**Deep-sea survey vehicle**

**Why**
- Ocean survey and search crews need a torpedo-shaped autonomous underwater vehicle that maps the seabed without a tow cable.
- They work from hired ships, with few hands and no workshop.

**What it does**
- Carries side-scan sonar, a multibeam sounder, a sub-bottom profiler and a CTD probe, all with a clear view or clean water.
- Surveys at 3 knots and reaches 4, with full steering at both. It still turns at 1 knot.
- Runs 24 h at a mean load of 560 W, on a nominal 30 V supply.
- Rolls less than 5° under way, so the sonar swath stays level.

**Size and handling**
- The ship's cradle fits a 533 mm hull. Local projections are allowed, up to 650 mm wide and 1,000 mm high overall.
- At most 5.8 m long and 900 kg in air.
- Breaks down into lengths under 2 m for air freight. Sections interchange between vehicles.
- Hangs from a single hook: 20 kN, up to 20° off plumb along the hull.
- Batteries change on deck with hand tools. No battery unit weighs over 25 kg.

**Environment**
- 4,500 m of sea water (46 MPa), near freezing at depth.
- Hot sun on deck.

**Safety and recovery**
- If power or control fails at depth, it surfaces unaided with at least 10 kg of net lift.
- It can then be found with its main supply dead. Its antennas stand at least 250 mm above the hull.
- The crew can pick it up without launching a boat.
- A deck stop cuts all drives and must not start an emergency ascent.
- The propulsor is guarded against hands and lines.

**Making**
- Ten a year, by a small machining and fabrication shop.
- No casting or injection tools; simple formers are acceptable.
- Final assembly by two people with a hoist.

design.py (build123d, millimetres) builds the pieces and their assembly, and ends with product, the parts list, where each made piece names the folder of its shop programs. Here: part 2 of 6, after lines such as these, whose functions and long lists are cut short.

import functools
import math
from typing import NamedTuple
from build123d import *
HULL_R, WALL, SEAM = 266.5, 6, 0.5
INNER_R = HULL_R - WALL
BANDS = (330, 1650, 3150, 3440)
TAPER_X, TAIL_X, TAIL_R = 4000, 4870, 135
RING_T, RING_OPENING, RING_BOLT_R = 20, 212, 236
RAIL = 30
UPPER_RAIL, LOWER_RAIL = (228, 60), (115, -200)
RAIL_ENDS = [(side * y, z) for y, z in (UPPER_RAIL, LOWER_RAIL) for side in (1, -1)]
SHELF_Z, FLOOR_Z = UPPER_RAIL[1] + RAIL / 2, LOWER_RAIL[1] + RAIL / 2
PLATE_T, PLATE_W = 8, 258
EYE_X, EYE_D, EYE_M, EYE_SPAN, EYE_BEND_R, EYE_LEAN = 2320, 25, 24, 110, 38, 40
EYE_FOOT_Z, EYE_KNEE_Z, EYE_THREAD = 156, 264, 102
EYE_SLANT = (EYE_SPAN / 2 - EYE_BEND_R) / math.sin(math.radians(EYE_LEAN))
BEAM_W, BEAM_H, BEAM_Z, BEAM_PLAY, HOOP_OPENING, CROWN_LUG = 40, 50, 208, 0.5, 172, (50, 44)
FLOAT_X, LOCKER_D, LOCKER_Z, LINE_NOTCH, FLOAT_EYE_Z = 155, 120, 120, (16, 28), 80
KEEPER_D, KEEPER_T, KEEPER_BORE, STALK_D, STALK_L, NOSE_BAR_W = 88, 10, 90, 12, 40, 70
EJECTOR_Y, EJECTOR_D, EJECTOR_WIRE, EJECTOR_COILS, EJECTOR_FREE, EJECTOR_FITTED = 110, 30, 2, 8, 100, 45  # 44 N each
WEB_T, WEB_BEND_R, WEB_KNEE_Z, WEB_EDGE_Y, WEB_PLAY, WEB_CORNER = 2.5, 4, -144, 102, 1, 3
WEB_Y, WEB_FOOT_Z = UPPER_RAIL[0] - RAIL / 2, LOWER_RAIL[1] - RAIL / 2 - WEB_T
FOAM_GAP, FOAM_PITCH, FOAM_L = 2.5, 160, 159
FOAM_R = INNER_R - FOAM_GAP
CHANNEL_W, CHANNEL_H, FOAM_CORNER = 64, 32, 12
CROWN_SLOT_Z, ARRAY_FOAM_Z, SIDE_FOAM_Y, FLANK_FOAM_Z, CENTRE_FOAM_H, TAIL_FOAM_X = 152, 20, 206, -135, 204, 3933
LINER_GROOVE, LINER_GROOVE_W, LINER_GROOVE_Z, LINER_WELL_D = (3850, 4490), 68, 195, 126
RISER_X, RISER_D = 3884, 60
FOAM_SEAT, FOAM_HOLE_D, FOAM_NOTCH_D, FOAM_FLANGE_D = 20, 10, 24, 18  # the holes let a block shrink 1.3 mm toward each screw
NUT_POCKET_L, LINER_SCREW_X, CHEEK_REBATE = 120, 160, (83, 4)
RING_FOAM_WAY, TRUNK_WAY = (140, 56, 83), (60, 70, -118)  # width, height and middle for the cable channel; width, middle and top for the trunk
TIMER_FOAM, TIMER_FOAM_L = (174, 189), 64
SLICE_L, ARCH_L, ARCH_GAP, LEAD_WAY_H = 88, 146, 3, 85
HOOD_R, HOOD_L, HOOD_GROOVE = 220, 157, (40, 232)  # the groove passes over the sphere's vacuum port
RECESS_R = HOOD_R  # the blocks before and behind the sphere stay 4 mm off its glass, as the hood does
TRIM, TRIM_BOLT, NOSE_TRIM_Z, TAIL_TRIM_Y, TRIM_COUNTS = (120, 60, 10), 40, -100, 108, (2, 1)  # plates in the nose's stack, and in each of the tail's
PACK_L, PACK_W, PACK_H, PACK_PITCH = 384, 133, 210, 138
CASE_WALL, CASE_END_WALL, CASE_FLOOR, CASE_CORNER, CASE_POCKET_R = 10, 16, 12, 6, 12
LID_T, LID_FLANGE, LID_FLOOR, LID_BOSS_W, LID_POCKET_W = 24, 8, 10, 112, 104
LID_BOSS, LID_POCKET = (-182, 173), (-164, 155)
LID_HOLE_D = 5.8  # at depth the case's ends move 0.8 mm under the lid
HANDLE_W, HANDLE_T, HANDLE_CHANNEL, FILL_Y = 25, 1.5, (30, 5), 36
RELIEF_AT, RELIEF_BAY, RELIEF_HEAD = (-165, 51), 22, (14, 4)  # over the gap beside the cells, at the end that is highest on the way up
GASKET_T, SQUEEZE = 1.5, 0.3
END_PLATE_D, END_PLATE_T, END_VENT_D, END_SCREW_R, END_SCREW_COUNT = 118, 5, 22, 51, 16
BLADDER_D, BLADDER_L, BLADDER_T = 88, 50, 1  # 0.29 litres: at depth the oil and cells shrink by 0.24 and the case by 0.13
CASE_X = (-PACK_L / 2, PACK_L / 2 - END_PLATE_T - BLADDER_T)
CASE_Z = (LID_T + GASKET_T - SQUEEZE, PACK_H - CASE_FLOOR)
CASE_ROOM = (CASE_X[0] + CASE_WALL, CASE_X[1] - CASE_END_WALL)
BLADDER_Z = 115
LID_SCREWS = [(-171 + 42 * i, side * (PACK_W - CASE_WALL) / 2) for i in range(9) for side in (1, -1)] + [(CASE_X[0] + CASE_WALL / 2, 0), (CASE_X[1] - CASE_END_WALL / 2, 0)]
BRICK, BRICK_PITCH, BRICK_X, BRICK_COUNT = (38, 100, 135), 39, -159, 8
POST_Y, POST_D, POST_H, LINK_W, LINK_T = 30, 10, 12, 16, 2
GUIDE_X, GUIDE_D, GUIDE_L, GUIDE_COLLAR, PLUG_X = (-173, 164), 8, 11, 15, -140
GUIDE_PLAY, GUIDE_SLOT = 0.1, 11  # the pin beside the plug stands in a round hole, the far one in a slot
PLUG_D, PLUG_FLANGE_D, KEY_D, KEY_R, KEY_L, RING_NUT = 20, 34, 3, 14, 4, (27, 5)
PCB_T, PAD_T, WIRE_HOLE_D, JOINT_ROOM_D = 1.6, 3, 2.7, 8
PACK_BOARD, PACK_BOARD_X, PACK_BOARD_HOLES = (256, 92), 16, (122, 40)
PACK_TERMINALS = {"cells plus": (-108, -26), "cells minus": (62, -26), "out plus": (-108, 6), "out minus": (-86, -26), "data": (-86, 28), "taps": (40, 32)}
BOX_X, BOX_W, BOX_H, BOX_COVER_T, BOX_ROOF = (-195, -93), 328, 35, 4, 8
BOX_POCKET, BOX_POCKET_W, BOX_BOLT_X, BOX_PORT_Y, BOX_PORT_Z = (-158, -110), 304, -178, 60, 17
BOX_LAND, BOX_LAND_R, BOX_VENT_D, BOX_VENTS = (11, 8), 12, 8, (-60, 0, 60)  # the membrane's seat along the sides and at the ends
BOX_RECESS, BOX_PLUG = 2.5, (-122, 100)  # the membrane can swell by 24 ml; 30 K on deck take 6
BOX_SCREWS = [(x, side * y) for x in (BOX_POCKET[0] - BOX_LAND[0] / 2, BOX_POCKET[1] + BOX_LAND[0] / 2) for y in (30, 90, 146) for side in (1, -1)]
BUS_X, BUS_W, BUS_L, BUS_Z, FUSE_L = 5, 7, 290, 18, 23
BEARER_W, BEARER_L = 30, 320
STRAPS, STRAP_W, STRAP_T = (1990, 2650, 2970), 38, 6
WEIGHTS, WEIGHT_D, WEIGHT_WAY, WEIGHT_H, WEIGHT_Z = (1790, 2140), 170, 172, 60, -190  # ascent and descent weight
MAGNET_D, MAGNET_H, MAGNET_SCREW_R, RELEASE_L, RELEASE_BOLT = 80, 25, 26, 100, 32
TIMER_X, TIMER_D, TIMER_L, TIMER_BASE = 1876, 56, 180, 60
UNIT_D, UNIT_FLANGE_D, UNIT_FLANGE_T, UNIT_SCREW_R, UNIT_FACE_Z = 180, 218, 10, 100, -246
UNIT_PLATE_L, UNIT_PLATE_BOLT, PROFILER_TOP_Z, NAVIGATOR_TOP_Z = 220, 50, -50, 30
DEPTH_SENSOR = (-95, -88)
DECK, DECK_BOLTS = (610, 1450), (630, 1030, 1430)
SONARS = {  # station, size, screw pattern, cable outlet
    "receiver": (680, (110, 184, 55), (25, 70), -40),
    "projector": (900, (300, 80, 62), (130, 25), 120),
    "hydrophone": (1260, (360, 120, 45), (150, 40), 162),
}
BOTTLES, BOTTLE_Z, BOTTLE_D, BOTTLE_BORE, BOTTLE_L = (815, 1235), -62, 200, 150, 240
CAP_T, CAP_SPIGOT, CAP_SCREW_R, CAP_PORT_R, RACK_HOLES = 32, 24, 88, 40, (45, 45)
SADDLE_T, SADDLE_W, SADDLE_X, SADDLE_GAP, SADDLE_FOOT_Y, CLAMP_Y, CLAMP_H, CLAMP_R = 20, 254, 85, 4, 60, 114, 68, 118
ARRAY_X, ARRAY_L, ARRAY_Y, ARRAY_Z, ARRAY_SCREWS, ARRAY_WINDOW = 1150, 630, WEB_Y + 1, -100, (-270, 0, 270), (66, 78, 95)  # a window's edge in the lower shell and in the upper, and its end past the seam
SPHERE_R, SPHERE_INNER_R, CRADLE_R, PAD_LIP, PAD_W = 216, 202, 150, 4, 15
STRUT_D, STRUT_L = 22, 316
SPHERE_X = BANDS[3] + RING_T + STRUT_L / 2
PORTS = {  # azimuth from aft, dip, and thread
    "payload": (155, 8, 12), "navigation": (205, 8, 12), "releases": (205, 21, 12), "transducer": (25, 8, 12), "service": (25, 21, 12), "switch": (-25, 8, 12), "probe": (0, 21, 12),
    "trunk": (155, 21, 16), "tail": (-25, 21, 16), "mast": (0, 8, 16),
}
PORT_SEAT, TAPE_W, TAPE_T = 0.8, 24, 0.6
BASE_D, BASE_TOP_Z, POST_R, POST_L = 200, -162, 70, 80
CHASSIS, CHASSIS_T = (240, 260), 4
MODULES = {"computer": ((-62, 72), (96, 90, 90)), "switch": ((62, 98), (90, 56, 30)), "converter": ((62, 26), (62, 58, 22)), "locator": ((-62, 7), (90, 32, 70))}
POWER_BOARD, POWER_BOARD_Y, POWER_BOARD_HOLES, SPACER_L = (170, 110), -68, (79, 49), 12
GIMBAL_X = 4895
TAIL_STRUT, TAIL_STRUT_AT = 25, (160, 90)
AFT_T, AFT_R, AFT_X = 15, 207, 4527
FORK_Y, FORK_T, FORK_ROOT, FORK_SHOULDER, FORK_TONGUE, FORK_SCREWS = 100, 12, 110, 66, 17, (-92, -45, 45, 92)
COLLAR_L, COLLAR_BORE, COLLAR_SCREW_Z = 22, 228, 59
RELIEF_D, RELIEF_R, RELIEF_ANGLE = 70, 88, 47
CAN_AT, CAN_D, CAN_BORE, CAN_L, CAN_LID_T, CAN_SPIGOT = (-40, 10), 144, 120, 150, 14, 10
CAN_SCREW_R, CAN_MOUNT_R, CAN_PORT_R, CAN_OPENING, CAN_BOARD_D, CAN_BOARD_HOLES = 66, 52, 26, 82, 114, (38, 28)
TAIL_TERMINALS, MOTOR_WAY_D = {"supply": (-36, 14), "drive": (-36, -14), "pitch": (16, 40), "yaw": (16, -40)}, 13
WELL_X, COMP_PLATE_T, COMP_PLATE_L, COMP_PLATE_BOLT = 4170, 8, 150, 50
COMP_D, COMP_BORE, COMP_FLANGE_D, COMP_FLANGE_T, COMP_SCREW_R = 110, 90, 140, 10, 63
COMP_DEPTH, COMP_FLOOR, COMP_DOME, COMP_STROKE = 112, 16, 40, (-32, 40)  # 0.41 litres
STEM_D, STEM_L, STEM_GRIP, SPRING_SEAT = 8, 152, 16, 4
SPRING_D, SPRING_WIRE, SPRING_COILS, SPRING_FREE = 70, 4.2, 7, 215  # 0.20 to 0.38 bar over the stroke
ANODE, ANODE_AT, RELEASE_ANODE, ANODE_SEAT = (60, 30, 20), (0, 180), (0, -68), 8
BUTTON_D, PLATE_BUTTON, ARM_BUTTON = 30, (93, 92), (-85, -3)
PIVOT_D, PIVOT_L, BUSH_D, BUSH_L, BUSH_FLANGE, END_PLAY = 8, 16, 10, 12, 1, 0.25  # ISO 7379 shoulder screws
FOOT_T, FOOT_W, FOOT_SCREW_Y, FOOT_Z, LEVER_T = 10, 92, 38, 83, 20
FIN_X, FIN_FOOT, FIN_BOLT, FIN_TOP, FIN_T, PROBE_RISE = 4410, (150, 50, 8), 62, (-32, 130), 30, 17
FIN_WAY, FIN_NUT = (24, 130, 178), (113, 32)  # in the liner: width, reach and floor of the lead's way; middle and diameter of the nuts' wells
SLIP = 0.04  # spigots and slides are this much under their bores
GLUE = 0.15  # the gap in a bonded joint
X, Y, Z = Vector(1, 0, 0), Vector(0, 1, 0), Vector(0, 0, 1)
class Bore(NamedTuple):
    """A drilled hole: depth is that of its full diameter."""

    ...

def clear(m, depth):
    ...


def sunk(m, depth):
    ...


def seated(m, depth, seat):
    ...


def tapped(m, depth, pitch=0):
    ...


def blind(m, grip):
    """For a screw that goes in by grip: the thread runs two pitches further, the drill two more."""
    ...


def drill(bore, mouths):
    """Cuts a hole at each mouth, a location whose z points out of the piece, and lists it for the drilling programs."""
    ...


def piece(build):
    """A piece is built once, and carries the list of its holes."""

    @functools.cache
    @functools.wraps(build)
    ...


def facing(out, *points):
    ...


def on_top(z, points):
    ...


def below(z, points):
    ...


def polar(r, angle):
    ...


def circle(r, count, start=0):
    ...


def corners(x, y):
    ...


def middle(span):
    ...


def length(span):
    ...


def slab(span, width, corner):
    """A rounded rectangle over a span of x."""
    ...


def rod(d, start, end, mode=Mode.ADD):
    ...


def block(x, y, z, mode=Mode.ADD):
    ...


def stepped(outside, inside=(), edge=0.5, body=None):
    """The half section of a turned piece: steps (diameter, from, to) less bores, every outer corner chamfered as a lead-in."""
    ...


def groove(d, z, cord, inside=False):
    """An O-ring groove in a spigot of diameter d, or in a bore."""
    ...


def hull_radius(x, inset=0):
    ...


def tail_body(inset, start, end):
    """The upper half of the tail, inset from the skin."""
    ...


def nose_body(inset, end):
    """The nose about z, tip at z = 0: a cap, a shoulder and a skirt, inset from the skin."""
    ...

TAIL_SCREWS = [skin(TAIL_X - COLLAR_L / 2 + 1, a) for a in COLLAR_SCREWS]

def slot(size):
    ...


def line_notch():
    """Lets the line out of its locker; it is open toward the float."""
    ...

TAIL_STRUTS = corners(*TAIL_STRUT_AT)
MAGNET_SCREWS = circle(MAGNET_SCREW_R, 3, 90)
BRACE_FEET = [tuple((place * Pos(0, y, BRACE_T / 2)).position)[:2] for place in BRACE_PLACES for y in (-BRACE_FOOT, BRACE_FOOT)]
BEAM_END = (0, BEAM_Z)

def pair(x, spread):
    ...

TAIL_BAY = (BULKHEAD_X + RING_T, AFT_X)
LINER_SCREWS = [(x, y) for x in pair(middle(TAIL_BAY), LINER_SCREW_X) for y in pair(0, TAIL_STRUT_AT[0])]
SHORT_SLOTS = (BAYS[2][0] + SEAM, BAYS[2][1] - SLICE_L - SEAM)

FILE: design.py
@piece
def make_lifting_eye():
    """Rod bent hot, then solution-annealed and quenched, with both legs threaded M24.

    It bears 175 MPa under the full lift; the hull rolls to a pull from the side. The feet are at z = 0.
    """
    leg = EYE_KNEE_Z - EYE_FOOT_Z
    with BuildPart() as eye:
        with BuildLine(Plane.XZ) as path:
            run = Line((-EYE_SPAN / 2, 0), (-EYE_SPAN / 2, leg))
            for turn, straight in ((EYE_LEAN, EYE_SLANT), (180 - 2 * EYE_LEAN, EYE_SLANT), (EYE_LEAN, leg)):
                bend = JernArc(run @ 1, run % 1, EYE_BEND_R, -turn)
                run = Line(bend @ 1, bend @ 1 + (bend % 1) * straight)
        with BuildSketch(Plane.XY.shift_origin((-EYE_SPAN / 2, 0, 0))):
            Circle(EYE_D / 2)
        sweep(path=path.wire())
        with Locations(*((x, 0) for x in pair(0, EYE_SPAN / 2))):
            rod(EYE_D + 1, 0, EYE_THREAD, Mode.SUBTRACT)
            rod(EYE_M, 0, EYE_THREAD)
    return eye.part


# ======================================================================= Buoyancy
def top_section(crown_slot=False):
    with BuildSketch() as sketch:
        Circle(FOAM_R)
        split(bisect_by=Plane.ZX.offset(SHELF_Z))
        with Locations((0, SHELF_Z)):
            RectangleRounded(CHANNEL_W, 2 * CHANNEL_H, FOAM_CORNER, mode=Mode.SUBTRACT)
        if crown_slot:
            with Locations((0, FOAM_R)):
                RectangleRounded(CHANNEL_W, 2 * (FOAM_R - CROWN_SLOT_Z), FOAM_CORNER, mode=Mode.SUBTRACT)
    return sketch.sketch


NOTCH_L = 2 * FOAM_NOTCH_D
NOTCH_Y = UPPER_RAIL[0] + (NOTCH_L - FOAM_NOTCH_D) / 2


def screw_seats(foot, long, sides=(1, -1)):
    """Over each upper rail a notch with a flat seat, for the screw that holds the block down against its own lift."""
    for side in sides:
        extrude(Plane((side * NOTCH_Y, foot + FOAM_SEAT, long / 2), x_dir=X, z_dir=Y) * slot((NOTCH_L, FOAM_NOTCH_D)), HULL_R, mode=Mode.SUBTRACT)
        drill(Bore(FOAM_HOLE_D, FOAM_SEAT), facing(-Y, (side * UPPER_RAIL[0], foot, long / 2)))


def top_foam(long, crown_slot=False):
    """Screwed down on both upper rails; cables run in its channel."""
    with BuildPart() as foam:
        extrude(top_section(crown_slot), long)
        screw_seats(SHELF_Z, long)
    return foam.part


@piece
def make_top_foam():
    return top_foam(FOAM_L)


@piece
def make_slotted_foam():
    return top_foam(FOAM_L, True)


SLICE_RECESS = (0, 0, SPHERE_X - SHORT_SLOTS[1])


@piece
def make_short_top_foam():
    """The glass sphere bulges through the tail ring into the recess in its aft face."""
    with BuildPart() as foam:
        add(top_foam(SLICE_L))
        with Locations(SLICE_RECESS):
            Sphere(RECESS_R, mode=Mode.SUBTRACT)
    return foam.part


def half_foam(at_eye):
    """Over the packs it slides in from the side, round the lifting beam, and one screw holds it on its rail. A battery strap can run in the rebate at either end."""
    with BuildPart() as foam:
        with BuildSketch():
            add(top_section())
            with Locations(BEAM_END):
                RectangleRounded(CHANNEL_W, BEAM_H + 2 * BEAM_PLAY, FOAM_CORNER, mode=Mode.SUBTRACT)
            split(bisect_by=Plane.YZ.offset(SEAM))
        extrude(amount=FOAM_L)
        for z in (0, FOAM_L):
            block((-HULL_R, HULL_R), (0, SHELF_Z + STRAP_T + 1), pair(z, STRAP_W / 2), Mode.SUBTRACT)
        if at_eye:
            extrude(Plane((0, CROWN_SLOT_Z, FOAM_L / 2), x_dir=X, z_dir=Y) * slab(pair(0, CHANNEL_W / 2), NUT_POCKET_L, FOAM_CORNER), HULL_R, mode=Mode.SUBTRACT)
        screw_seats(SHELF_Z, FOAM_L, [1])
    return foam.part


@piece
def make_half_foam():
    return half_foam(False)


@piece
def make_eye_foam():
    """Its pocket takes a leg of the eye and its nuts."""
    return half_foam(True)


@piece
def make_ring_foam():
    """Fills a pair of joining rings, and bears on their bores; the cables are laid into its two notches."""
    with BuildPart() as foam:
        with BuildSketch() as sketch:
            Circle(RING_OPENING - GLUE)
            with Locations((0, RING_FOAM_WAY[2])):
                RectangleRounded(*RING_FOAM_WAY[:2], FOAM_CORNER, mode=Mode.SUBTRACT)
                Rectangle(CHANNEL_W, HULL_R, align=(Align.CENTER, Align.MIN), mode=Mode.SUBTRACT)
            with Locations(TRUNK_WAY[1:]):
                RectangleRounded(TRUNK_WAY[0], HULL_R, FOAM_CORNER, align=(Align.CENTER, Align.MAX), mode=Mode.SUBTRACT)
        extrude(amount=2 * RING_T)
    return foam.part


@piece
def make_timer_foam():
    """Two stand over the release timer, whose leads rise between them."""
    with BuildPart() as foam:
        with BuildSketch():
            RectangleRounded(*TIMER_FOAM, 6)
        extrude(amount=TIMER_FOAM_L)
    return foam.part


HOOD_Z = UPPER_RAIL[1] + STRUT_D / 2


@piece
def make_sphere_foam():
    """A hood over the glass sphere, screwed down on the upper struts."""
    with BuildPart() as foam:
        with BuildSketch():
            Circle(FOAM_R)
            Circle(HOOD_R, mode=Mode.SUBTRACT)
            RectangleRounded(HOOD_GROOVE[0], 2 * HOOD_GROOVE[1], FOAM_CORNER, mode=Mode.SUBTRACT)
            split(bisect_by=Plane.ZX.offset(HOOD_Z))
        extrude(amount=HOOD_L)
        screw_seats(HOOD_Z, HOOD_L)
    return foam.part


def foam_arch(foot, width, top, corner, long):
    """Fills the room between the side foam from that foot up to the top foam, and straddles what stands there."""
    with BuildPart() as foam:
        with BuildSketch():
            with Locations((0, foot)):
                Rectangle(PLATE_W, SHELF_Z - 1 - foot, align=(Align.CENTER, Align.MIN))
                RectangleRounded(width, 2 * (top - foot), corner, mode=Mode.SUBTRACT)
        extrude(amount=long)
    return foam.part


@piece
def make_bottle_foam():
    """Water passes between it and the bottle, and takes the heat away."""
    r = BOTTLE_D / 2 + ARCH_GAP
    return foam_arch(FLOOR_Z + PLATE_T, 2 * r, BOTTLE_Z + r, r - ARCH_GAP, ARCH_L)


@piece
def make_profiler_foam():
    return foam_arch(PROFILER_TOP_Z, CHANNEL_W, PROFILER_TOP_Z + LEAD_WAY_H, FOAM_CORNER, FOAM_L)


def side_foam(top):
    """Stands inside a web, against the lower rail."""
    inner, bottom, slant = LOWER_RAIL[0] + RAIL / 2, WEB_FOOT_Z + WEB_T + 2, WEB_Y - WEB_KNEE_Z - 2 * WEB_T - 2
    with BuildPart() as foam:
        with BuildSketch():
            Polygon((inner, bottom), (slant + bottom, bottom), (SIDE_FOAM_Y, SIDE_FOAM_Y - slant), (SIDE_FOAM_Y, top), (inner, top), align=None)
        extrude(amount=FOAM_L)
    return foam.part


@piece
def make_side_foam():
    return side_foam(SHELF_Z - 1)


@piece
def make_array_foam():
    """The lead of a side-scan array passes over it."""
    return side_foam(ARRAY_FOAM_Z)


def foam_strip(y, z):
    """The part of the hull's section between those bounds."""
    with BuildPart() as foam:
        with BuildSketch():
            Circle(FOAM_R)
            with Locations((middle(y), middle(z))):
                Rectangle(length(y), length(z), mode=Mode.INTERSECT)
        extrude(amount=FOAM_L)
    return foam.part


@piece
def make_flank_foam():
    return foam_strip((WEB_Y + SEAM, HULL_R), (FLANK_FOAM_Z, SHELF_Z - RAIL))


@piece
def make_keel_foam():
    return foam_strip(pair(0, LOWER_RAIL[0] - RAIL / 2), (-HULL_R, FLOOR_Z - 1))


@piece
def make_centre_foam():
    with BuildPart() as foam:
        with BuildSketch():
            RectangleRounded(2 * LOWER_RAIL[0] + RAIL, CENTRE_FOAM_H, 6)
        extrude(amount=FOAM_L)
    return foam.part


STALK_HOLE = (STALK_D + 2 * GLUE, STALK_L + 2)
EJECTORS = [(y, 0) for y in pair(0, EJECTOR_Y)]


@piece
def make_recovery_float():
    """A magnet holds it until its coil is pulsed; then two springs push it off, and it draws the line out of the locker."""
    with BuildPart() as foam:
        add(nose_body(WALL, BANDS[0]))
        block(pair(0, HULL_R), pair(0, HULL_R), (4 * WALL, FLOAT_X), Mode.INTERSECT)
        rod(STALK_HOLE[0], FLOAT_X - STALK_HOLE[1], FLOAT_X, Mode.SUBTRACT)
        drill(Bore(8.3, STALK_HOLE[1], blind=True), on_top(FLOAT_X, [(0, FLOAT_EYE_Z)]))
    return foam.part


@piece
def make_nose_foam():
    with BuildPart() as foam:
        add(nose_body(WALL + FOAM_GAP, BANDS[0]))
        block(pair(0, HULL_R), pair(0, HULL_R), (FLOAT_X, BANDS[0] - RING_T), Mode.INTERSECT)
        rod(KEEPER_BORE, 0, BANDS[0], Mode.SUBTRACT)
        with Locations((0, LOCKER_Z)):
            rod(LOCKER_D, 0, BANDS[0], Mode.SUBTRACT)
        with Locations(*EJECTORS):
            rod(EJECTOR_D + 2, 0, FLOAT_X + EJECTOR_FITTED, Mode.SUBTRACT)
        line_notch()
    return foam.part


@piece
def make_float_keeper():
    """The magnet's armature: its stalk is bonded into the float, and its disc centres the float in the nose foam."""
    with BuildPart() as keeper:
        revolve(stepped([(KEEPER_D, 0, KEEPER_T), (STALK_D, -STALK_L, 0)], edge=1), Axis.Z)
    return keeper.part


@piece
def make_float_spring():
    with BuildPart() as spring:
        rod(EJECTOR_D, 0, EJECTOR_FITTED)
        rod(EJECTOR_D - 2 * EJECTOR_WIRE, 0, EJECTOR_FITTED, Mode.SUBTRACT)
    return spring.part


@piece
def make_float_eye():
    with BuildPart() as eye:
        rod(8, -STALK_L, 0)
        rod(20, 0, 6)
        with Locations((0, 0, 18)):
            Torus(14, 4, rotation=(90, 0, 0))
    return eye.part


TRIM_BOLTS = [(x, 0) for x in pair(0, TRIM_BOLT)]


@piece
def make_trim_weight():
    with BuildPart() as weight:
        extrude(slab(pair(0, TRIM[0] / 2), TRIM[1], 6), TRIM[2])
        drill(clear(8, TRIM[2]), on_top(TRIM[2], TRIM_BOLTS))
    return weight.part


TAIL_WEB_Y, LINER_Z = (at + TAIL_STRUT / 2 for at in TAIL_STRUT_AT)
CHEEK_Y = TAIL_WEB_Y + WEB_T
LINER_X = (TAIL_BAY[0] + 1, TAIL_BAY[1] - 1)
LINER_RECESS = (SPHERE_X, 0, 0)


@piece
def make_tail_liner():
    """Above, the riser and the groove take the leads of the deck fittings; below, the well takes the compensator.

    The glass sphere bulges through the tail bulkhead into the recess in its forward end.
    """
    with BuildPart() as foam:
        add(tail_body(WALL + FOAM_GAP, *LINER_X))
        split(bisect_by=Plane.XY.offset(LINER_Z))
        with Locations(LINER_RECESS):
            Sphere(RECESS_R, rotation=(0, 0, 90), mode=Mode.SUBTRACT)
        extrude(Pos(0, 0, LINER_GROOVE_Z) * slab(LINER_GROOVE, LINER_GROOVE_W, FOAM_CORNER), HULL_R, mode=Mode.SUBTRACT)
        for x, d in ((WELL_X, LINER_WELL_D), (RISER_X, RISER_D)):
            with Locations((x, 0)):
                Cylinder(d / 2, 4 * HULL_R, mode=Mode.SUBTRACT)
        with Locations(*LINER_SCREWS):
            rod(FOAM_NOTCH_D, LINER_Z + FOAM_SEAT, HULL_R, Mode.SUBTRACT)
        block(pair(FIN_X, FIN_WAY[0] / 2), (0, FIN_WAY[1]), (FIN_WAY[2], HULL_R), Mode.SUBTRACT)
        with Locations(*((x, FIN_NUT[0]) for x in pair(FIN_X, FIN_BOLT))):
            rod(FIN_NUT[1], FIN_WAY[2], HULL_R, Mode.SUBTRACT)
        drill(Bore(FOAM_HOLE_D, FOAM_SEAT), below(LINER_Z, LINER_SCREWS))
    return foam.part


@piece
def make_tail_cheek():
    """Lies on a tail web, whose screw heads stand in its rebates."""
    with BuildPart() as foam:
        add(tail_body(WALL + FOAM_GAP, *LINER_X))
        block(TAIL_BAY, pair(0, CENTRE_FOAM_H / 2), (CHEEK_Y, HULL_R), Mode.INTERSECT)
        for side in (1, -1):
            block(TAIL_BAY, (side * CHEEK_REBATE[0], side * HULL_R), (0, CHEEK_Y + CHEEK_REBATE[1]), Mode.SUBTRACT)
    return foam.part


# ======================================================================= Battery pack
END_SCREWS = circle(END_SCREW_R, END_SCREW_COUNT, 180 / END_SCREW_COUNT)
PACK_BOARD_SCREWS = [(PACK_BOARD_X + x, y) for x, y in corners(*PACK_BOARD_HOLES)]
PACK_WIRES = list(PACK_TERMINALS.values())[:4]
END_FACE = Plane((CASE_X[1], 0, BLADDER_Z), x_dir=Y, z_dir=X).location
COLUMNS = (-PACK_PITCH, 0, PACK_PITCH)
HANDLE_SCREWS, FILL_PORT = LID_SCREWS[-2:], below(0, [(PLUG_X, FILL_Y)])
HANDLE_SEAT = CASE_FLOOR - HANDLE_CHANNEL[1]
PORT, MICRO_PORT, POWER_PORT, PACK_PORT = (12, 1.5), (10, 1), (16, 1.5), (PLUG_D, 1.5)  # threads of the wet connectors


def port(thread, depth):
    return tapped(thread[0], depth, thread[1])


@piece
def make_battery_case():
    with BuildPart() as case:
        extrude(Pos(0, 0, CASE_Z[0]) * slab(CASE_X, PACK_W, CASE_CORNER), length(CASE_Z))
        extrude(slab(CASE_ROOM, PACK_W - 2 * CASE_WALL, CASE_POCKET_R), PACK_H, mode=Mode.SUBTRACT)
        with Locations(END_FACE):
            Cylinder(BLADDER_D / 2, 2 * CASE_END_WALL + 2, mode=Mode.SUBTRACT)
        drill(blind(4, 11), below(CASE_Z[0], LID_SCREWS))
        drill(blind(4, 12), on_top(CASE_Z[1], HANDLE_SCREWS))
        drill(blind(4, 10), [END_FACE * mouth for mouth in on_top(0, END_SCREWS)])
    return case.part


@piece
def make_case_floor():
    """It lies uppermost in the vehicle, with the handle in its channel. Gas gathers under it, and leaves by the relief valve in the channel's bay."""
    with BuildPart() as floor:
        extrude(slab(CASE_X, PACK_W, CASE_CORNER), CASE_FLOOR)
        block(pair(0, PACK_L), pair(0, HANDLE_CHANNEL[0] / 2), (HANDLE_SEAT, CASE_FLOOR), Mode.SUBTRACT)
        extrude(Pos(RELIEF_AT[0], RELIEF_AT[1] / 2, HANDLE_SEAT) * slot((RELIEF_BAY, RELIEF_AT[1] + RELIEF_BAY)), CASE_FLOOR, mode=Mode.SUBTRACT)
        drill(clear(4, HANDLE_SEAT), on_top(HANDLE_SEAT, HANDLE_SCREWS))
        drill(port(MICRO_PORT, HANDLE_SEAT), on_top(HANDLE_SEAT, [RELIEF_AT]))
    return floor.part


@piece
def make_pack_handle():
    """Webbing with an eyelet at each end; the fold in its middle opens, and lets a hand under it."""
    with BuildPart() as handle:
        extrude(slab(CASE_X, HANDLE_W, 3), HANDLE_T)
        block(pair(0, 8), pair(0, HANDLE_W / 2), (0, 3 * HANDLE_T))
        drill(clear(4, HANDLE_T), on_top(HANDLE_T, HANDLE_SCREWS))
    return handle.part


def connector_seats(z, out, wall, ys):
    """A plain hole for each blind-mate connector, and a blind one for the key pin that clocks it."""
    drill(Bore(PLUG_D + 0.03, wall, reamed=True), facing(out, *((PLUG_X, y, z) for y in ys)))
    drill(Bore(KEY_D + 0.1, KEY_L + 0.5, blind=True), facing(out, *((PLUG_X + KEY_R, y, z) for y in ys)))


@piece
def make_battery_lid():
    with BuildPart() as lid:
        extrude(Pos(0, 0, LID_T - LID_FLANGE) * slab(CASE_X, PACK_W, CASE_CORNER), LID_FLANGE)
        extrude(slab(LID_BOSS, LID_BOSS_W, CASE_POCKET_R), LID_T - LID_FLANGE)
        extrude(Pos(0, 0, LID_FLOOR) * slab(LID_POCKET, LID_POCKET_W, 8), LID_T, mode=Mode.SUBTRACT)
        extrude(slab(pair(GUIDE_X[1], GUIDE_SLOT / 2), GUIDE_D + 2 * GUIDE_PLAY, GUIDE_D / 2), GUIDE_L + 2, mode=Mode.SUBTRACT)
        drill(clear(4, LID_FLANGE), on_top(LID_T, [(x, y) for x, y in LID_SCREWS if abs(x) < 50]))
        drill(Bore(LID_HOLE_D, LID_FLANGE), on_top(LID_T, [(x, y) for x, y in LID_SCREWS if abs(x) > 50]))
        drill(blind(3, 5.4), on_top(LID_FLOOR, PACK_BOARD_SCREWS))
        drill(Bore(GUIDE_D + GUIDE_PLAY, GUIDE_L + 2, blind=True), below(0, [(GUIDE_X[0], 0)]))
        drill(port(MICRO_PORT, LID_FLOOR), FILL_PORT)
        connector_seats(0, -Z, LID_FLOOR, [0])
    return lid.part


@piece
def make_lid_gasket():
    with BuildPart() as gasket:
        with BuildSketch():
            add(slab(CASE_X, PACK_W, CASE_CORNER))
            add(slab(CASE_ROOM, PACK_W - 2 * CASE_WALL, CASE_POCKET_R), mode=Mode.SUBTRACT)
            with Locations(*LID_SCREWS):
                Circle(2.1, mode=Mode.SUBTRACT)
        extrude(amount=GASKET_T)
    return gasket.part


@piece
def make_end_plate():
    with BuildPart() as plate:
        rod(END_PLATE_D, 0, END_PLATE_T)
        rod(END_VENT_D, 0, END_PLATE_T, Mode.SUBTRACT)
        drill(sunk(4, END_PLATE_T), on_top(END_PLATE_T, END_SCREWS))
    return plate.part


@piece
def make_bladder():
    """The pack is filled under vacuum at its plug with the bladder a quarter in; gas drives it home, and then leaves by the relief valve at the top."""
    with BuildPart() as bladder:
        revolve(stepped([(END_PLATE_D - 2, -0.2, BLADDER_T), (BLADDER_D, -BLADDER_L, 0)], [(BLADDER_D - 2 * BLADDER_T, BLADDER_T - BLADDER_L, BLADDER_T)], 0), Axis.Z)
        drill(clear(4, BLADDER_T), on_top(BLADDER_T, END_SCREWS))
    return bladder.part


@piece
def make_cell_block():
    """Hangs from z = 0, with its two posts down."""
    with BuildPart() as brick:
        extrude(slab(pair(0, BRICK[0] / 2), BRICK[1], 4), -BRICK[2])
        with Locations(*((0, y, -BRICK[2] - POST_H / 2) for y in pair(0, POST_Y))):
            Cylinder(POST_D / 2, POST_H)
    return brick.part


@piece
def make_cell_link():
    with BuildPart() as link:
        with BuildSketch():
            SlotCenterToCenter(BRICK_PITCH, LINK_W)
        extrude(amount=LINK_T)
    return link.part


def panel(size, holes, thickness, hole_d=3.2, wires=(), wire_d=WIRE_HOLE_D):
    with BuildPart() as board:
        with BuildSketch():
            RectangleRounded(*size, 3)
            with Locations(*corners(*holes)):
                Circle(hole_d / 2, mode=Mode.SUBTRACT)
            for at in wires:
                with Locations(at):
                    Circle(wire_d / 2, mode=Mode.SUBTRACT)
        extrude(amount=thickness)
    return board.part


@piece
def make_battery_board():
    return panel(PACK_BOARD, PACK_BOARD_HOLES, PCB_T, wires=PACK_WIRES)


@piece
def make_thermal_pad():
    """Leads the board's heat into the lid, and keeps the soldered wires' ends off it."""
    return panel(PACK_BOARD, PACK_BOARD_HOLES, PAD_T, 4, PACK_WIRES, JOINT_ROOM_D)


SOCKET_H = 7

@piece
def make_pack_plug():
    with BuildPart() as plug:
        revolve(stepped([(12, -GUIDE_COLLAR + 2, 0), (PLUG_FLANGE_D, SOCKET_H + 1 - GUIDE_COLLAR, 0), (PLUG_D, 0, LID_FLOOR + 6)]), Axis.Z)
        with Locations((KEY_R, 0)):
            rod(KEY_D, 0, KEY_L)
    return plug.part


@piece
def make_pack_socket():
    """Its contacts float 0.5 mm each way, more than the play of the guide pin beside it."""
    with BuildPart() as socket:
        revolve(stepped([(PLUG_FLANGE_D, 0, SOCKET_H), (PLUG_D, -BOX_ROOF - 6, 0)], [(13, 1, SOCKET_H)]), Axis.Z)
        with Locations((KEY_R, 0)):
            rod(KEY_D, -KEY_L, 0)
        with Locations(*((x, 0) for x in pair(0, BUS_X))):
            rod(6, BUS_Z - BOX_H, -BOX_ROOF)
        drill(blind(3, 6), below(BUS_Z - BOX_H, [(x, 0) for x in pair(0, BUS_X)]))
    return socket.part


@piece
def make_trunk_fuse():
    """One tab lies on the plus bar, and the other takes the connector's wire."""
    with BuildPart() as fuse:
        block((-BUS_W / 2, FUSE_L - BUS_W / 2), pair(0, 4), (0, 1))
        block((BUS_W / 2 + 1, FUSE_L - BUS_W / 2 - 4), pair(0, 5), (-2, 5))
    return fuse.part


BUS_SCREWS = below(0, [(0, y) for y in COLUMNS])
BOX_BOLTS = [(BOX_BOLT_X, y) for y in pair(0, LOWER_RAIL[0])]
BOX_PORTS = facing(X, *((BOX_X[1], y, BOX_PORT_Z) for y in pair(0, BOX_PORT_Y)))


BOX_PLUGS = on_top(BOX_H, [(BOX_PLUG[0], y) for y in pair(0, BOX_PLUG[1])])


def box_room():
    return slab(BOX_POCKET, BOX_POCKET_W, 8)


def box_land(play=0):
    side, end = (land - play for land in BOX_LAND)
    return slab((BOX_POCKET[0] - side, BOX_POCKET[1] + side), BOX_POCKET_W + 2 * end, BOX_LAND_R - play)


@piece
def make_junction_box():
    """It is filled at one plug in its roof and bled at the other, in its place."""
    seat = BOX_COVER_T + GASKET_T - SQUEEZE
    with BuildPart() as box:
        extrude(Pos(0, 0, BOX_COVER_T) * slab(BOX_X, BOX_W, 6), BOX_H - BOX_COVER_T)
        extrude(box_room(), BOX_H - BOX_ROOF, mode=Mode.SUBTRACT)
        extrude(box_land(), seat, mode=Mode.SUBTRACT)
        drill(blind(4, 11), below(seat, BOX_SCREWS))
        drill(port(MICRO_PORT, BOX_ROOF), BOX_PLUGS)
        drill(clear(8, BOX_H - BOX_COVER_T), on_top(BOX_H, BOX_BOLTS))
        drill(blind(6, 12), on_top(BOX_H, [(GUIDE_X[0], y) for y in COLUMNS]))
        connector_seats(BOX_H, Z, BOX_ROOF, COLUMNS)
        drill(port(POWER_PORT, BOX_X[1] - BOX_POCKET[1]), BOX_PORTS)
    return box.part


@piece
def make_box_cover():
    """The membrane swells into its recess as the oil warms."""
    with BuildPart() as cover:
        extrude(slab(BOX_X, BOX_W, 6), BOX_COVER_T)
        extrude(Pos(0, 0, BOX_COVER_T) * box_room(), -BOX_RECESS, mode=Mode.SUBTRACT)
        drill(Bore(BOX_VENT_D, BOX_COVER_T), below(0, [(middle(BOX_POCKET), y) for y in BOX_VENTS]))
        drill(sunk(4, BOX_COVER_T), below(0, BOX_SCREWS))
        drill(clear(8, BOX_COVER_T), below(0, BOX_BOLTS))
    return cover.part


@piece
def make_box_membrane():
    """Seals the box at its rim, through which the cover's screws pass, and hands the sea's pressure on to the oil."""
    with BuildPart() as membrane:
        with BuildSketch():
            add(box_land(0.2))
            with Locations(*BOX_SCREWS):
                Circle(2.1, mode=Mode.SUBTRACT)
        extrude(amount=GASKET_T)
    return membrane.part


@piece
def make_bus_bar():
    with BuildPart() as bar:
        extrude(slab(pair(0, BUS_W / 2), BUS_L, 2), LINK_T)
        drill(clear(3, LINK_T), BUS_SCREWS)
    return bar.part


@piece
def make_guide_pin():
    with BuildPart() as pin:
        revolve(stepped([(6, -12, 0), (GUIDE_D, 0, GUIDE_COLLAR + GUIDE_L)], edge=1), Axis.Z)
        with BuildSketch():
            RegularPolygon(6.5, 6, major_radius=False)
        extrude(amount=GUIDE_COLLAR)
    return pin.part


@piece
def make_bearer():
    with BuildPart() as bearer:
        block(pair(0, BEARER_W / 2), pair(0, BEARER_L / 2), (0, BOX_H))
        drill(clear(8, BOX_H), on_top(BOX_H, [(0, y) for y in pair(0, LOWER_RAIL[0])]))
        drill(blind(6, 12), on_top(BOX_H, [(0, y) for y in COLUMNS]))
    return bearer.part


STRAP_SCREWS = on_top(STRAP_T, [(0, y) for y in pair(0, UPPER_RAIL[0])])


@piece
def make_battery_strap():
    with BuildPart() as strap:
        extrude(slab(pair(0, STRAP_W / 2 - 0.5), 2 * UPPER_RAIL[0] + RAIL, 4), STRAP_T)
        drill(sunk(8, STRAP_T), STRAP_SCREWS)
    return strap.part


# ======================================================================= Drop weights, payload and navigation
TIMER_BOLTS = on_top(PLATE_T, [(0, y) for y in pair(0, LOWER_RAIL[0])])
UNIT_SCREWS = circle(UNIT_SCREW_R, 4, 45)
DECK_SCREWS = [(x, y) for x in DECK_BOLTS for y in pair(0, LOWER_RAIL[0])]
SADDLES = [x for bottle in BOTTLES for x in pair(bottle, SADDLE_X)]
SADDLE_FEET = [(x, y) for x in SADDLES for y in pair(0, SADDLE_FOOT_Y)]
SONAR_SCREWS = [(x + dx, dy) for x, _, pattern, _ in SONARS.values() for dx, dy in corners(*pattern)]
SADDLE_BASE = FLOOR_Z + PLATE_T - BOTTLE_Z
CAP_SCREWS, CAP_PORTS, CAP_GROOVES = circle(CAP_SCREW_R, 6, 30), circle(CAP_PORT_R, 3, 90), (-7, -16)


@piece
def make_release_plate():
    with BuildPart() as plate:
        extrude(slab(pair(0, RELEASE_L / 2), PLATE_W, 8), PLATE_T)
        rod(20, 0, PLATE_T, Mode.SUBTRACT)
        drill(clear(8, PLATE_T), on_top(PLATE_T, corners(RELEASE_BOLT, LOWER_RAIL[0])))
        drill(sunk(6, PLATE_T), on_top(PLATE_T, MAGNET_SCREWS))
        drill(tapped(6, PLATE_T), on_top(PLATE_T, [RELEASE_ANODE]))
    return plate.part


@piece
def make_release_timer():
    with BuildPart() as timer:
        extrude(slab(pair(0, TIMER_BASE / 2), PLATE_W, 8), PLATE_T)
        with Locations((0, 0, PLATE_T + TIMER_D / 2 - 2)):
            Cylinder(TIMER_D / 2, TIMER_L, rotation=(90, 0, 0))
        drill(clear(8, PLATE_T), TIMER_BOLTS)
    return timer.part


@piece
def make_release_magnet():
    with BuildPart() as magnet:
        revolve(stepped([(MAGNET_D, -MAGNET_H, 0)], edge=1), Axis.Z)
        drill(blind(6, 12), on_top(0, MAGNET_SCREWS))
    return magnet.part


@piece
def make_drop_weight():
    with BuildPart() as weight:
        revolve(stepped([(WEIGHT_D, -WEIGHT_H, 0)], [(MAGNET_D + 6, FLOOR_Z - MAGNET_H - WEIGHT_Z, 0)], 2), Axis.Z)
    return weight.part


@piece
def make_instrument_plate():
    with BuildPart() as plate:
        extrude(slab(pair(0, UNIT_PLATE_L / 2), PLATE_W, 8), PLATE_T)
        rod(UNIT_D + 0.6, 0, PLATE_T, Mode.SUBTRACT)
        drill(clear(8, PLATE_T), on_top(PLATE_T, corners(UNIT_PLATE_BOLT, LOWER_RAIL[0])))
        drill(tapped(6, PLATE_T), on_top(PLATE_T, [*UNIT_SCREWS, PLATE_BUTTON]))
        drill(tapped(10, PLATE_T), on_top(PLATE_T, [DEPTH_SENSOR]))
    return plate.part


def keel_unit(top, faces):
    """A flanged instrument that looks down through the keel; z = 0 is its flange."""
    base, low = FLOOR_Z + PLATE_T, UNIT_FACE_Z - FLOOR_Z - PLATE_T
    with BuildPart() as unit:
        revolve(stepped([(UNIT_D, low, top - base), (UNIT_FLANGE_D, 0, UNIT_FLANGE_T), (18, 0, top - base + 20)], edge=2), Axis.Z)
        with Locations(*((x, y, low) for x, y in faces)):
            Cylinder(30, 4)
        drill(clear(6, UNIT_FLANGE_T), on_top(UNIT_FLANGE_T, UNIT_SCREWS))
    return unit.part


@piece
def make_profiler():
    return keel_unit(PROFILER_TOP_Z, [(0, 0)])


@piece
def make_navigator():
    return keel_unit(NAVIGATOR_TOP_Z, circle(50, 4, 45))


@piece
def make_depth_sensor():
    with BuildPart() as sensor:
        revolve(stepped([(10, -PLATE_T, 0), (26, 0, 90), (14, 0, 110)], edge=1), Axis.Z)
    return sensor.part


@piece
def make_payload_deck():
    with BuildPart() as deck:
        with BuildSketch():
            add(slab(DECK, PLATE_W, 8))
            with Locations(*((x + outlet, 0) for x, _, _, outlet in SONARS.values())):
                Circle(11, mode=Mode.SUBTRACT)
            with Locations(*((x, 0) for x in BOTTLES)):
                RectangleRounded(60, 170, 20, mode=Mode.SUBTRACT)
        extrude(amount=PLATE_T)
        drill(clear(8, PLATE_T), on_top(PLATE_T, DECK_SCREWS))
        drill(sunk(6, PLATE_T), on_top(PLATE_T, SONAR_SCREWS))
        drill(sunk(8, PLATE_T), below(0, SADDLE_FEET))
    return deck.part


@piece
def make_sonar(kind):
    _, (long, wide, high), pattern, _ = SONARS[kind]
    with BuildPart() as sonar:
        extrude(slab(pair(0, long / 2), wide, 12), -high)
        fillet(sonar.edges().group_by(Axis.Z)[0], 6)
        drill(blind(6, 12), on_top(0, corners(*pattern)))
    return sonar.part


@piece
def make_side_scan():
    top = SHELF_Z - RAIL
    with BuildPart() as array:
        with BuildSketch():
            Circle(INNER_R - 1)
            with Locations((ARRAY_Y, ARRAY_Z)):
                Rectangle(HULL_R, top - ARRAY_Z, align=Align.MIN, mode=Mode.INTERSECT)
        extrude(amount=ARRAY_L / 2, both=True)
        drill(blind(8, 15), facing(Y, *((UPPER_RAIL[0], top, z) for z in ARRAY_SCREWS)))
    return array.part


@piece
def make_saddle():
    with BuildPart() as saddle:
        with BuildSketch() as sketch:
            with Locations((0, middle((SADDLE_BASE, -SADDLE_GAP)))):
                RectangleRounded(SADDLE_W, -SADDLE_GAP - SADDLE_BASE, 3)
            Circle(BOTTLE_D / 2, mode=Mode.SUBTRACT)
        extrude(amount=SADDLE_T / 2, both=True)
        drill(blind(8, 17), facing(-Y, *((x, SADDLE_BASE, 0) for x in pair(0, SADDLE_FOOT_Y))))
        drill(blind(8, 18), facing(Y, *((x, -SADDLE_GAP, 0) for x in pair(0, CLAMP_Y))))
    return saddle.part


CLAMP_SCREWS = facing(Y, *((x, CLAMP_H, 0) for x in pair(0, CLAMP_Y)))


@piece
def make_saddle_clamp():
    with BuildPart() as clamp:
        with BuildSketch():
            Circle(CLAMP_R)
            RectangleRounded(SADDLE_W, 2 * CLAMP_H, 3)
            Circle(BOTTLE_D / 2, mode=Mode.SUBTRACT)
            split(bisect_by=Plane.ZX.offset(SADDLE_GAP))
        extrude(amount=SADDLE_T / 2, both=True)
        drill(clear(8, CLAMP_H - SADDLE_GAP), CLAMP_SCREWS)
    return clamp.part


@piece
def make_bottle():
    """At 46 MPa outside, its bore bears 210 MPa round and 182 by von Mises; the proof pressure of 58 MPa stays under the yield of 275."""
    half = BOTTLE_L / 2
    with BuildPart() as tube:
        revolve(stepped([(BOTTLE_D, -half, half)], [(BOTTLE_BORE, -half, half)], 1), Axis.Z)
        drill(blind(6, 10), on_top(half, CAP_SCREWS) + below(-half, CAP_SCREWS))
    return tube.part


@piece
def make_bottle_cap():
    with BuildPart() as cap:
        revolve(stepped([(BOTTLE_D, 0, CAP_T), (BOTTLE_BORE - SLIP, -CAP_SPIGOT, 0)], edge=1), Axis.Z)
        for z in CAP_GROOVES:
            groove(BOTTLE_BORE, z, 3.5)
        drill(seated(6, CAP_T, 7), on_top(CAP_T, CAP_SCREWS))
        drill(port(PORT, 18)._replace(depth=CAP_T + CAP_SPIGOT, blind=True), on_top(CAP_T, CAP_PORTS))
        drill(blind(4, 8), below(-CAP_SPIGOT, corners(*RACK_HOLES)))
    return cap.part


@piece
def make_sonar_processor():
    """A card cage on a base plate, which stands off the cap on four feet."""
    with BuildPart() as rack:
        extrude(Pos(0, 0, 12) * slab(pair(0, 53), 106, 8), 5)
        block(pair(0, 38), pair(0, 50), (17, 170))
        with Locations(*((x, y, 6) for x, y in corners(*RACK_HOLES))):
            Cylinder(5, 12)
        drill(clear(4, 17), on_top(17, corners(*RACK_HOLES)))
    return rack.part


# ======================================================================= Main electronics
PORT_AXES = {name: Rot(0, 0, azimuth) * Rot(0, 90 + dip, 0) for name, (azimuth, dip, _) in PORTS.items()}
POSTS = circle(POST_R, 4, 45)
MODULE_SCREWS = [(x + dx, y) for (x, y), size in MODULES.values() for dx in pair(0, size[0] / 2 - 8)]
POWER_BOARD_SCREWS = [(x, POWER_BOARD_Y + y) for x, y in corners(*POWER_BOARD_HOLES)]


def hemisphere(keep, ports):
    with BuildPart() as glass:
        Sphere(SPHERE_R)
        Sphere(SPHERE_INNER_R, mode=Mode.SUBTRACT)
        split(bisect_by=Plane.XY, keep=keep)
        for axis, thread in ports:
            with Locations(axis):
                rod(thread + 0.4, SPHERE_INNER_R - 5, SPHERE_R + 1, Mode.SUBTRACT)
                rod(thread + 14, SPHERE_R - PORT_SEAT, SPHERE_R + 1, Mode.SUBTRACT)
                rod(thread + 14, SPHERE_INNER_R - 5, SPHERE_INNER_R + PORT_SEAT, Mode.SUBTRACT)
    return glass.part


@piece
def make_upper_hemisphere():
    """Through the port in its crown the sphere is drawn down to 0.7 bar, which presses the halves together with 3.8 kN."""
    return hemisphere(Keep.TOP, [(Location(), PORT[0])])


@piece
def make_lower_hemisphere():
    return hemisphere(Keep.BOTTOM, [(PORT_AXES[name], thread) for name, (_, _, thread) in PORTS.items()])


@piece
def make_equator_tape():
    with BuildPart() as tape:
        Sphere(SPHERE_R + TAPE_T)
        Sphere(SPHERE_R, mode=Mode.SUBTRACT)
        rod(2 * HULL_R, -TAPE_W / 2, TAPE_W / 2, Mode.INTERSECT)
    return tape.part


@piece
def make_cradle_pad():
    """A rubber angle on the edge of a cradle's opening; the glass sinks 1 mm into its lip."""
    lip = math.sqrt((SPHERE_R - 1) ** 2 - (STRUT_L / 2 - PAD_LIP) ** 2)
    with BuildPart() as pad:
        with BuildSketch(Plane.XZ):
            Polygon((CRADLE_R + PAD_W, RING_T + PAD_LIP), (lip, RING_T + PAD_LIP), (lip - 8, RING_T - PAD_LIP), (lip - 8, 1), (CRADLE_R, 1), (CRADLE_R, RING_T), (CRADLE_R + PAD_W, RING_T), align=None)
        revolve(axis=Axis.Z)
    return pad.part


@piece
def make_chassis_base():
    with BuildPart() as base:
        Sphere(SPHERE_INNER_R)
        rod(BASE_D, 3 - SPHERE_INNER_R, BASE_TOP_Z, Mode.INTERSECT)
        drill(blind(5, 10), on_top(BASE_TOP_Z, POSTS))
    return base.part


@piece
def make_chassis():
    with BuildPart() as plate:
        extrude(slab(pair(0, CHASSIS[0] / 2), CHASSIS[1], 16), CHASSIS_T)
        drill(sunk(5, CHASSIS_T), on_top(CHASSIS_T, POSTS))
        drill(clear(4, CHASSIS_T), below(0, MODULE_SCREWS))
        drill(tapped(3, CHASSIS_T), on_top(CHASSIS_T, POWER_BOARD_SCREWS))
    return plate.part


@piece
def make_module(kind):
    long, wide, high = MODULES[kind][1]
    with BuildPart() as module:
        extrude(slab(pair(0, long / 2), wide, 3), high)
        drill(blind(4, 8), below(0, [(x, 0) for x in pair(0, long / 2 - 8)]))
    return module.part


@piece
def make_power_board():
    return panel(POWER_BOARD, POWER_BOARD_HOLES, PCB_T)


# ======================================================================= Tail frame, controller and compensator
FORK_MID = FORK_Y + FORK_T / 2
FORK_ROOT_SCREWS = [(y, z) for y in pair(0, FORK_MID) for z in FORK_SCREWS]
CAN_MOUNTS = [(CAN_AT[0] + y, CAN_AT[1] + z) for y, z in circle(CAN_MOUNT_R, 4, 45)]
CAN_SCREWS, CAN_PORTS = circle(CAN_SCREW_R, 6, 30), circle(CAN_PORT_R, 3, 60)
COMP_SCREWS = circle(COMP_SCREW_R, 6)
COLLAR_X = TAIL_X - COLLAR_L
COLLAR_MOUNTS = corners(FORK_MID, COLLAR_SCREW_Z)


@piece
def make_tail_bulkhead():
    with BuildPart() as frame:
        rod(2 * INNER_R, 0, RING_T)
        rod(2 * CRADLE_R, 0, RING_T, Mode.SUBTRACT)
        drill(sunk(10, RING_T), on_top(RING_T, RAIL_ENDS) + below(0, TAIL_STRUTS))
        drill(sunk(8, RING_T), on_top(RING_T, BRACE_FEET))
    return frame.part


@piece
def make_aft_bulkhead():
    with BuildPart() as frame:
        with BuildSketch():
            Circle(AFT_R)
            with Locations(CAN_AT):
                Circle(CAN_OPENING / 2, mode=Mode.SUBTRACT)
            with Locations((0, 122), (0, -168)):
                SlotOverall(130, 36, mode=Mode.SUBTRACT)
            with Locations(*((y, 0) for y in pair(0, 162))):
                SlotOverall(110, 44, rotation=90, mode=Mode.SUBTRACT)
        extrude(amount=AFT_T)
        drill(sunk(10, AFT_T), on_top(AFT_T, TAIL_STRUTS))
        drill(sunk(6, AFT_T), below(0, FORK_ROOT_SCREWS))
        drill(clear(6, AFT_T), on_top(AFT_T, CAN_MOUNTS))
        drill(tapped(6, AFT_T), on_top(AFT_T, [ANODE_AT, *((y, -FOOT_Z) for y in pair(0, FOOT_SCREW_Y))]))
    return frame.part


@piece
def make_fork_arm():
    """Drawn from the pitch axis, which is its z."""
    root, shoulder = AFT_X + AFT_T - GIMBAL_X, COLLAR_X - GIMBAL_X
    half = [(root, FORK_ROOT), (root + 40, FORK_ROOT), (shoulder - 30, FORK_SHOULDER), (shoulder, FORK_SHOULDER), (shoulder, FORK_TONGUE), (0, FORK_TONGUE)]
    with BuildPart() as arm:
        with BuildSketch() as sketch:
            Polygon(*((x, -y) for x, y in half), *reversed(half), align=None)
            Circle(FORK_TONGUE)
            with BuildSketch(mode=Mode.SUBTRACT) as opening:
                Polygon((root + 45, -78), (shoulder - 42, -38), (shoulder - 42, 38), (root + 45, 78), align=None)
                fillet(opening.vertices(), 20)
        extrude(amount=FORK_T / 2, both=True)
        drill(blind(6, 15), facing(-X, *((root, y, 0) for y in FORK_SCREWS)))
        drill(blind(5, 10), facing(X, *((shoulder, y, 0) for y in pair(0, COLLAR_SCREW_Z))))
        drill(Bore(BUSH_D, FORK_T, reamed=True), on_top(FORK_T / 2, [(0, 0)]))
    return arm.part


@piece
def make_tail_collar():
    """The relief in its bore takes the yaw rod's end when pitch and yaw are both at their limits."""
    front, aft = hull_radius(COLLAR_X, WALL), hull_radius(TAIL_X, WALL)
    hull = Plane((-COLLAR_X * Z), x_dir=Z, z_dir=Y).location
    with BuildPart() as collar:
        with BuildSketch(Plane.XZ):
            Polygon((COLLAR_BORE / 2 + 2, 0), (front, 0), (aft, COLLAR_L), (COLLAR_BORE / 2 + 1, COLLAR_L), (COLLAR_BORE / 2, COLLAR_L - 1), (COLLAR_BORE / 2, 2), align=None)
        revolve(axis=Axis.Z)
        with Locations(polar(RELIEF_R, RELIEF_ANGLE)):
            rod(RELIEF_D, 0, COLLAR_L, Mode.SUBTRACT)
        drill(seated(5, COLLAR_L, 7), on_top(COLLAR_L, COLLAR_MOUNTS))
        drill(tapped(6, 22), [hull * Rot(turn, 0, 0) * screw * Pos(0, 0, -WALL) for turn in (0, 180) for screw in TAIL_SCREWS])
    return collar.part


@piece
def make_anode():
    with BuildPart() as anode:
        extrude(slab(pair(0, ANODE[0] / 2), ANODE[1], 8), ANODE[2])
        drill(seated(6, ANODE[2], ANODE_SEAT), on_top(ANODE[2], [(0, 0)]))
    return anode.part


@piece
def make_button_anode():
    with BuildPart() as anode:
        rod(BUTTON_D, 0, ANODE[2])
        fillet(anode.edges().group_by(Axis.Z)[-1], 4)
        drill(seated(6, ANODE[2], ANODE_SEAT), on_top(ANODE[2], [(0, 0)]))
    return anode.part


@piece
def make_controller_can():
    half = CAN_L / 2
    with BuildPart() as can:
        revolve(stepped([(CAN_D, -half, half)], [(CAN_BORE, -half, half)], 1), Axis.Z)
        drill(blind(4, 11), on_top(half, CAN_SCREWS) + below(-half, CAN_SCREWS))
    return can.part


@piece
def make_can_lid():
    with BuildPart() as lid:
        revolve(stepped([(CAN_D, 0, CAN_LID_T), (CAN_BORE - SLIP, -CAN_SPIGOT, 0)], edge=1), Axis.Z)
        groove(CAN_BORE, -CAN_SPIGOT / 2, 2)
        drill(sunk(4, CAN_LID_T), on_top(CAN_LID_T, CAN_SCREWS))
        drill(blind(6, 10), on_top(CAN_LID_T, circle(CAN_MOUNT_R, 4, 45)))
        drill(port(PORT, CAN_LID_T + CAN_SPIGOT), on_top(CAN_LID_T, CAN_PORTS[::2]))
        drill(port(POWER_PORT, CAN_LID_T + CAN_SPIGOT), on_top(CAN_LID_T, CAN_PORTS[1:2]))
        drill(blind(3, 4), below(-CAN_SPIGOT, corners(*CAN_BOARD_HOLES)))
    return lid.part


@piece
def make_tail_board():
    with BuildPart() as board:
        with BuildSketch():
            Circle(CAN_BOARD_D / 2)
            with Locations(*corners(*CAN_BOARD_HOLES)):
                Circle(1.6, mode=Mode.SUBTRACT)
            with Locations(CAN_PORTS[1]):
                Circle(MOTOR_WAY_D / 2, mode=Mode.SUBTRACT)
        extrude(amount=PCB_T)
    return board.part


@piece
def make_motor_drive():
    with BuildPart() as drive:
        add(panel((2 * CAN_BOARD_HOLES[0] + 10, 2 * CAN_BOARD_HOLES[1] + 10), CAN_BOARD_HOLES, PCB_T))
        block(pair(0, 32), pair(0, 30), (0, 26))
    return drive.part


@piece
def make_compensator_plate():
    with BuildPart() as plate:
        extrude(slab(pair(0, COMP_PLATE_L / 2), 2 * TAIL_STRUT_AT[0] + TAIL_STRUT, 8), COMP_PLATE_T)
        rod(COMP_D + 0.6, 0, COMP_PLATE_T, Mode.SUBTRACT)
        drill(clear(6, COMP_PLATE_T), on_top(COMP_PLATE_T, corners(COMP_PLATE_BOLT, TAIL_STRUT_AT[0])))
        drill(tapped(5, COMP_PLATE_T), on_top(COMP_PLATE_T, COMP_SCREWS))
        drill(tapped(8, COMP_PLATE_T), on_top(COMP_PLATE_T, corners(TRIM_BOLT, TAIL_TRIM_Y)))
    return plate.part


@piece
def make_compensator_body():
    """The spring's side, open to the sea."""
    low = -COMP_DEPTH - COMP_FLOOR
    with BuildPart() as body:
        revolve(stepped([(COMP_D, low, 0), (COMP_FLANGE_D, -COMP_FLANGE_T, 0)], [(COMP_BORE, -COMP_DEPTH, 0), (SPRING_D + 0.6, -COMP_DEPTH - SPRING_SEAT, 0)], 0.5), Axis.Z)
        drill(Bore(STEM_D + 0.1, COMP_FLOOR - SPRING_SEAT), below(low, [(0, 0)]))
        drill(Bore(10, COMP_FLOOR - SPRING_SEAT), below(low, circle(20, 3)))
        drill(clear(5, COMP_FLANGE_T), on_top(0, COMP_SCREWS))
    return body.part


@piece
def make_compensator_dome():
    top = COMP_DOME + 14
    with BuildPart() as dome:
        revolve(stepped([(COMP_D, 0, top), (COMP_FLANGE_D, 0, COMP_FLANGE_T)], [(COMP_BORE, 0, COMP_DOME)]), Axis.Z)
        drill(clear(5, COMP_FLANGE_T), below(0, COMP_SCREWS))
        drill(port(PORT, top - COMP_DOME), on_top(top, [(0, 0)]))
    return dome.part
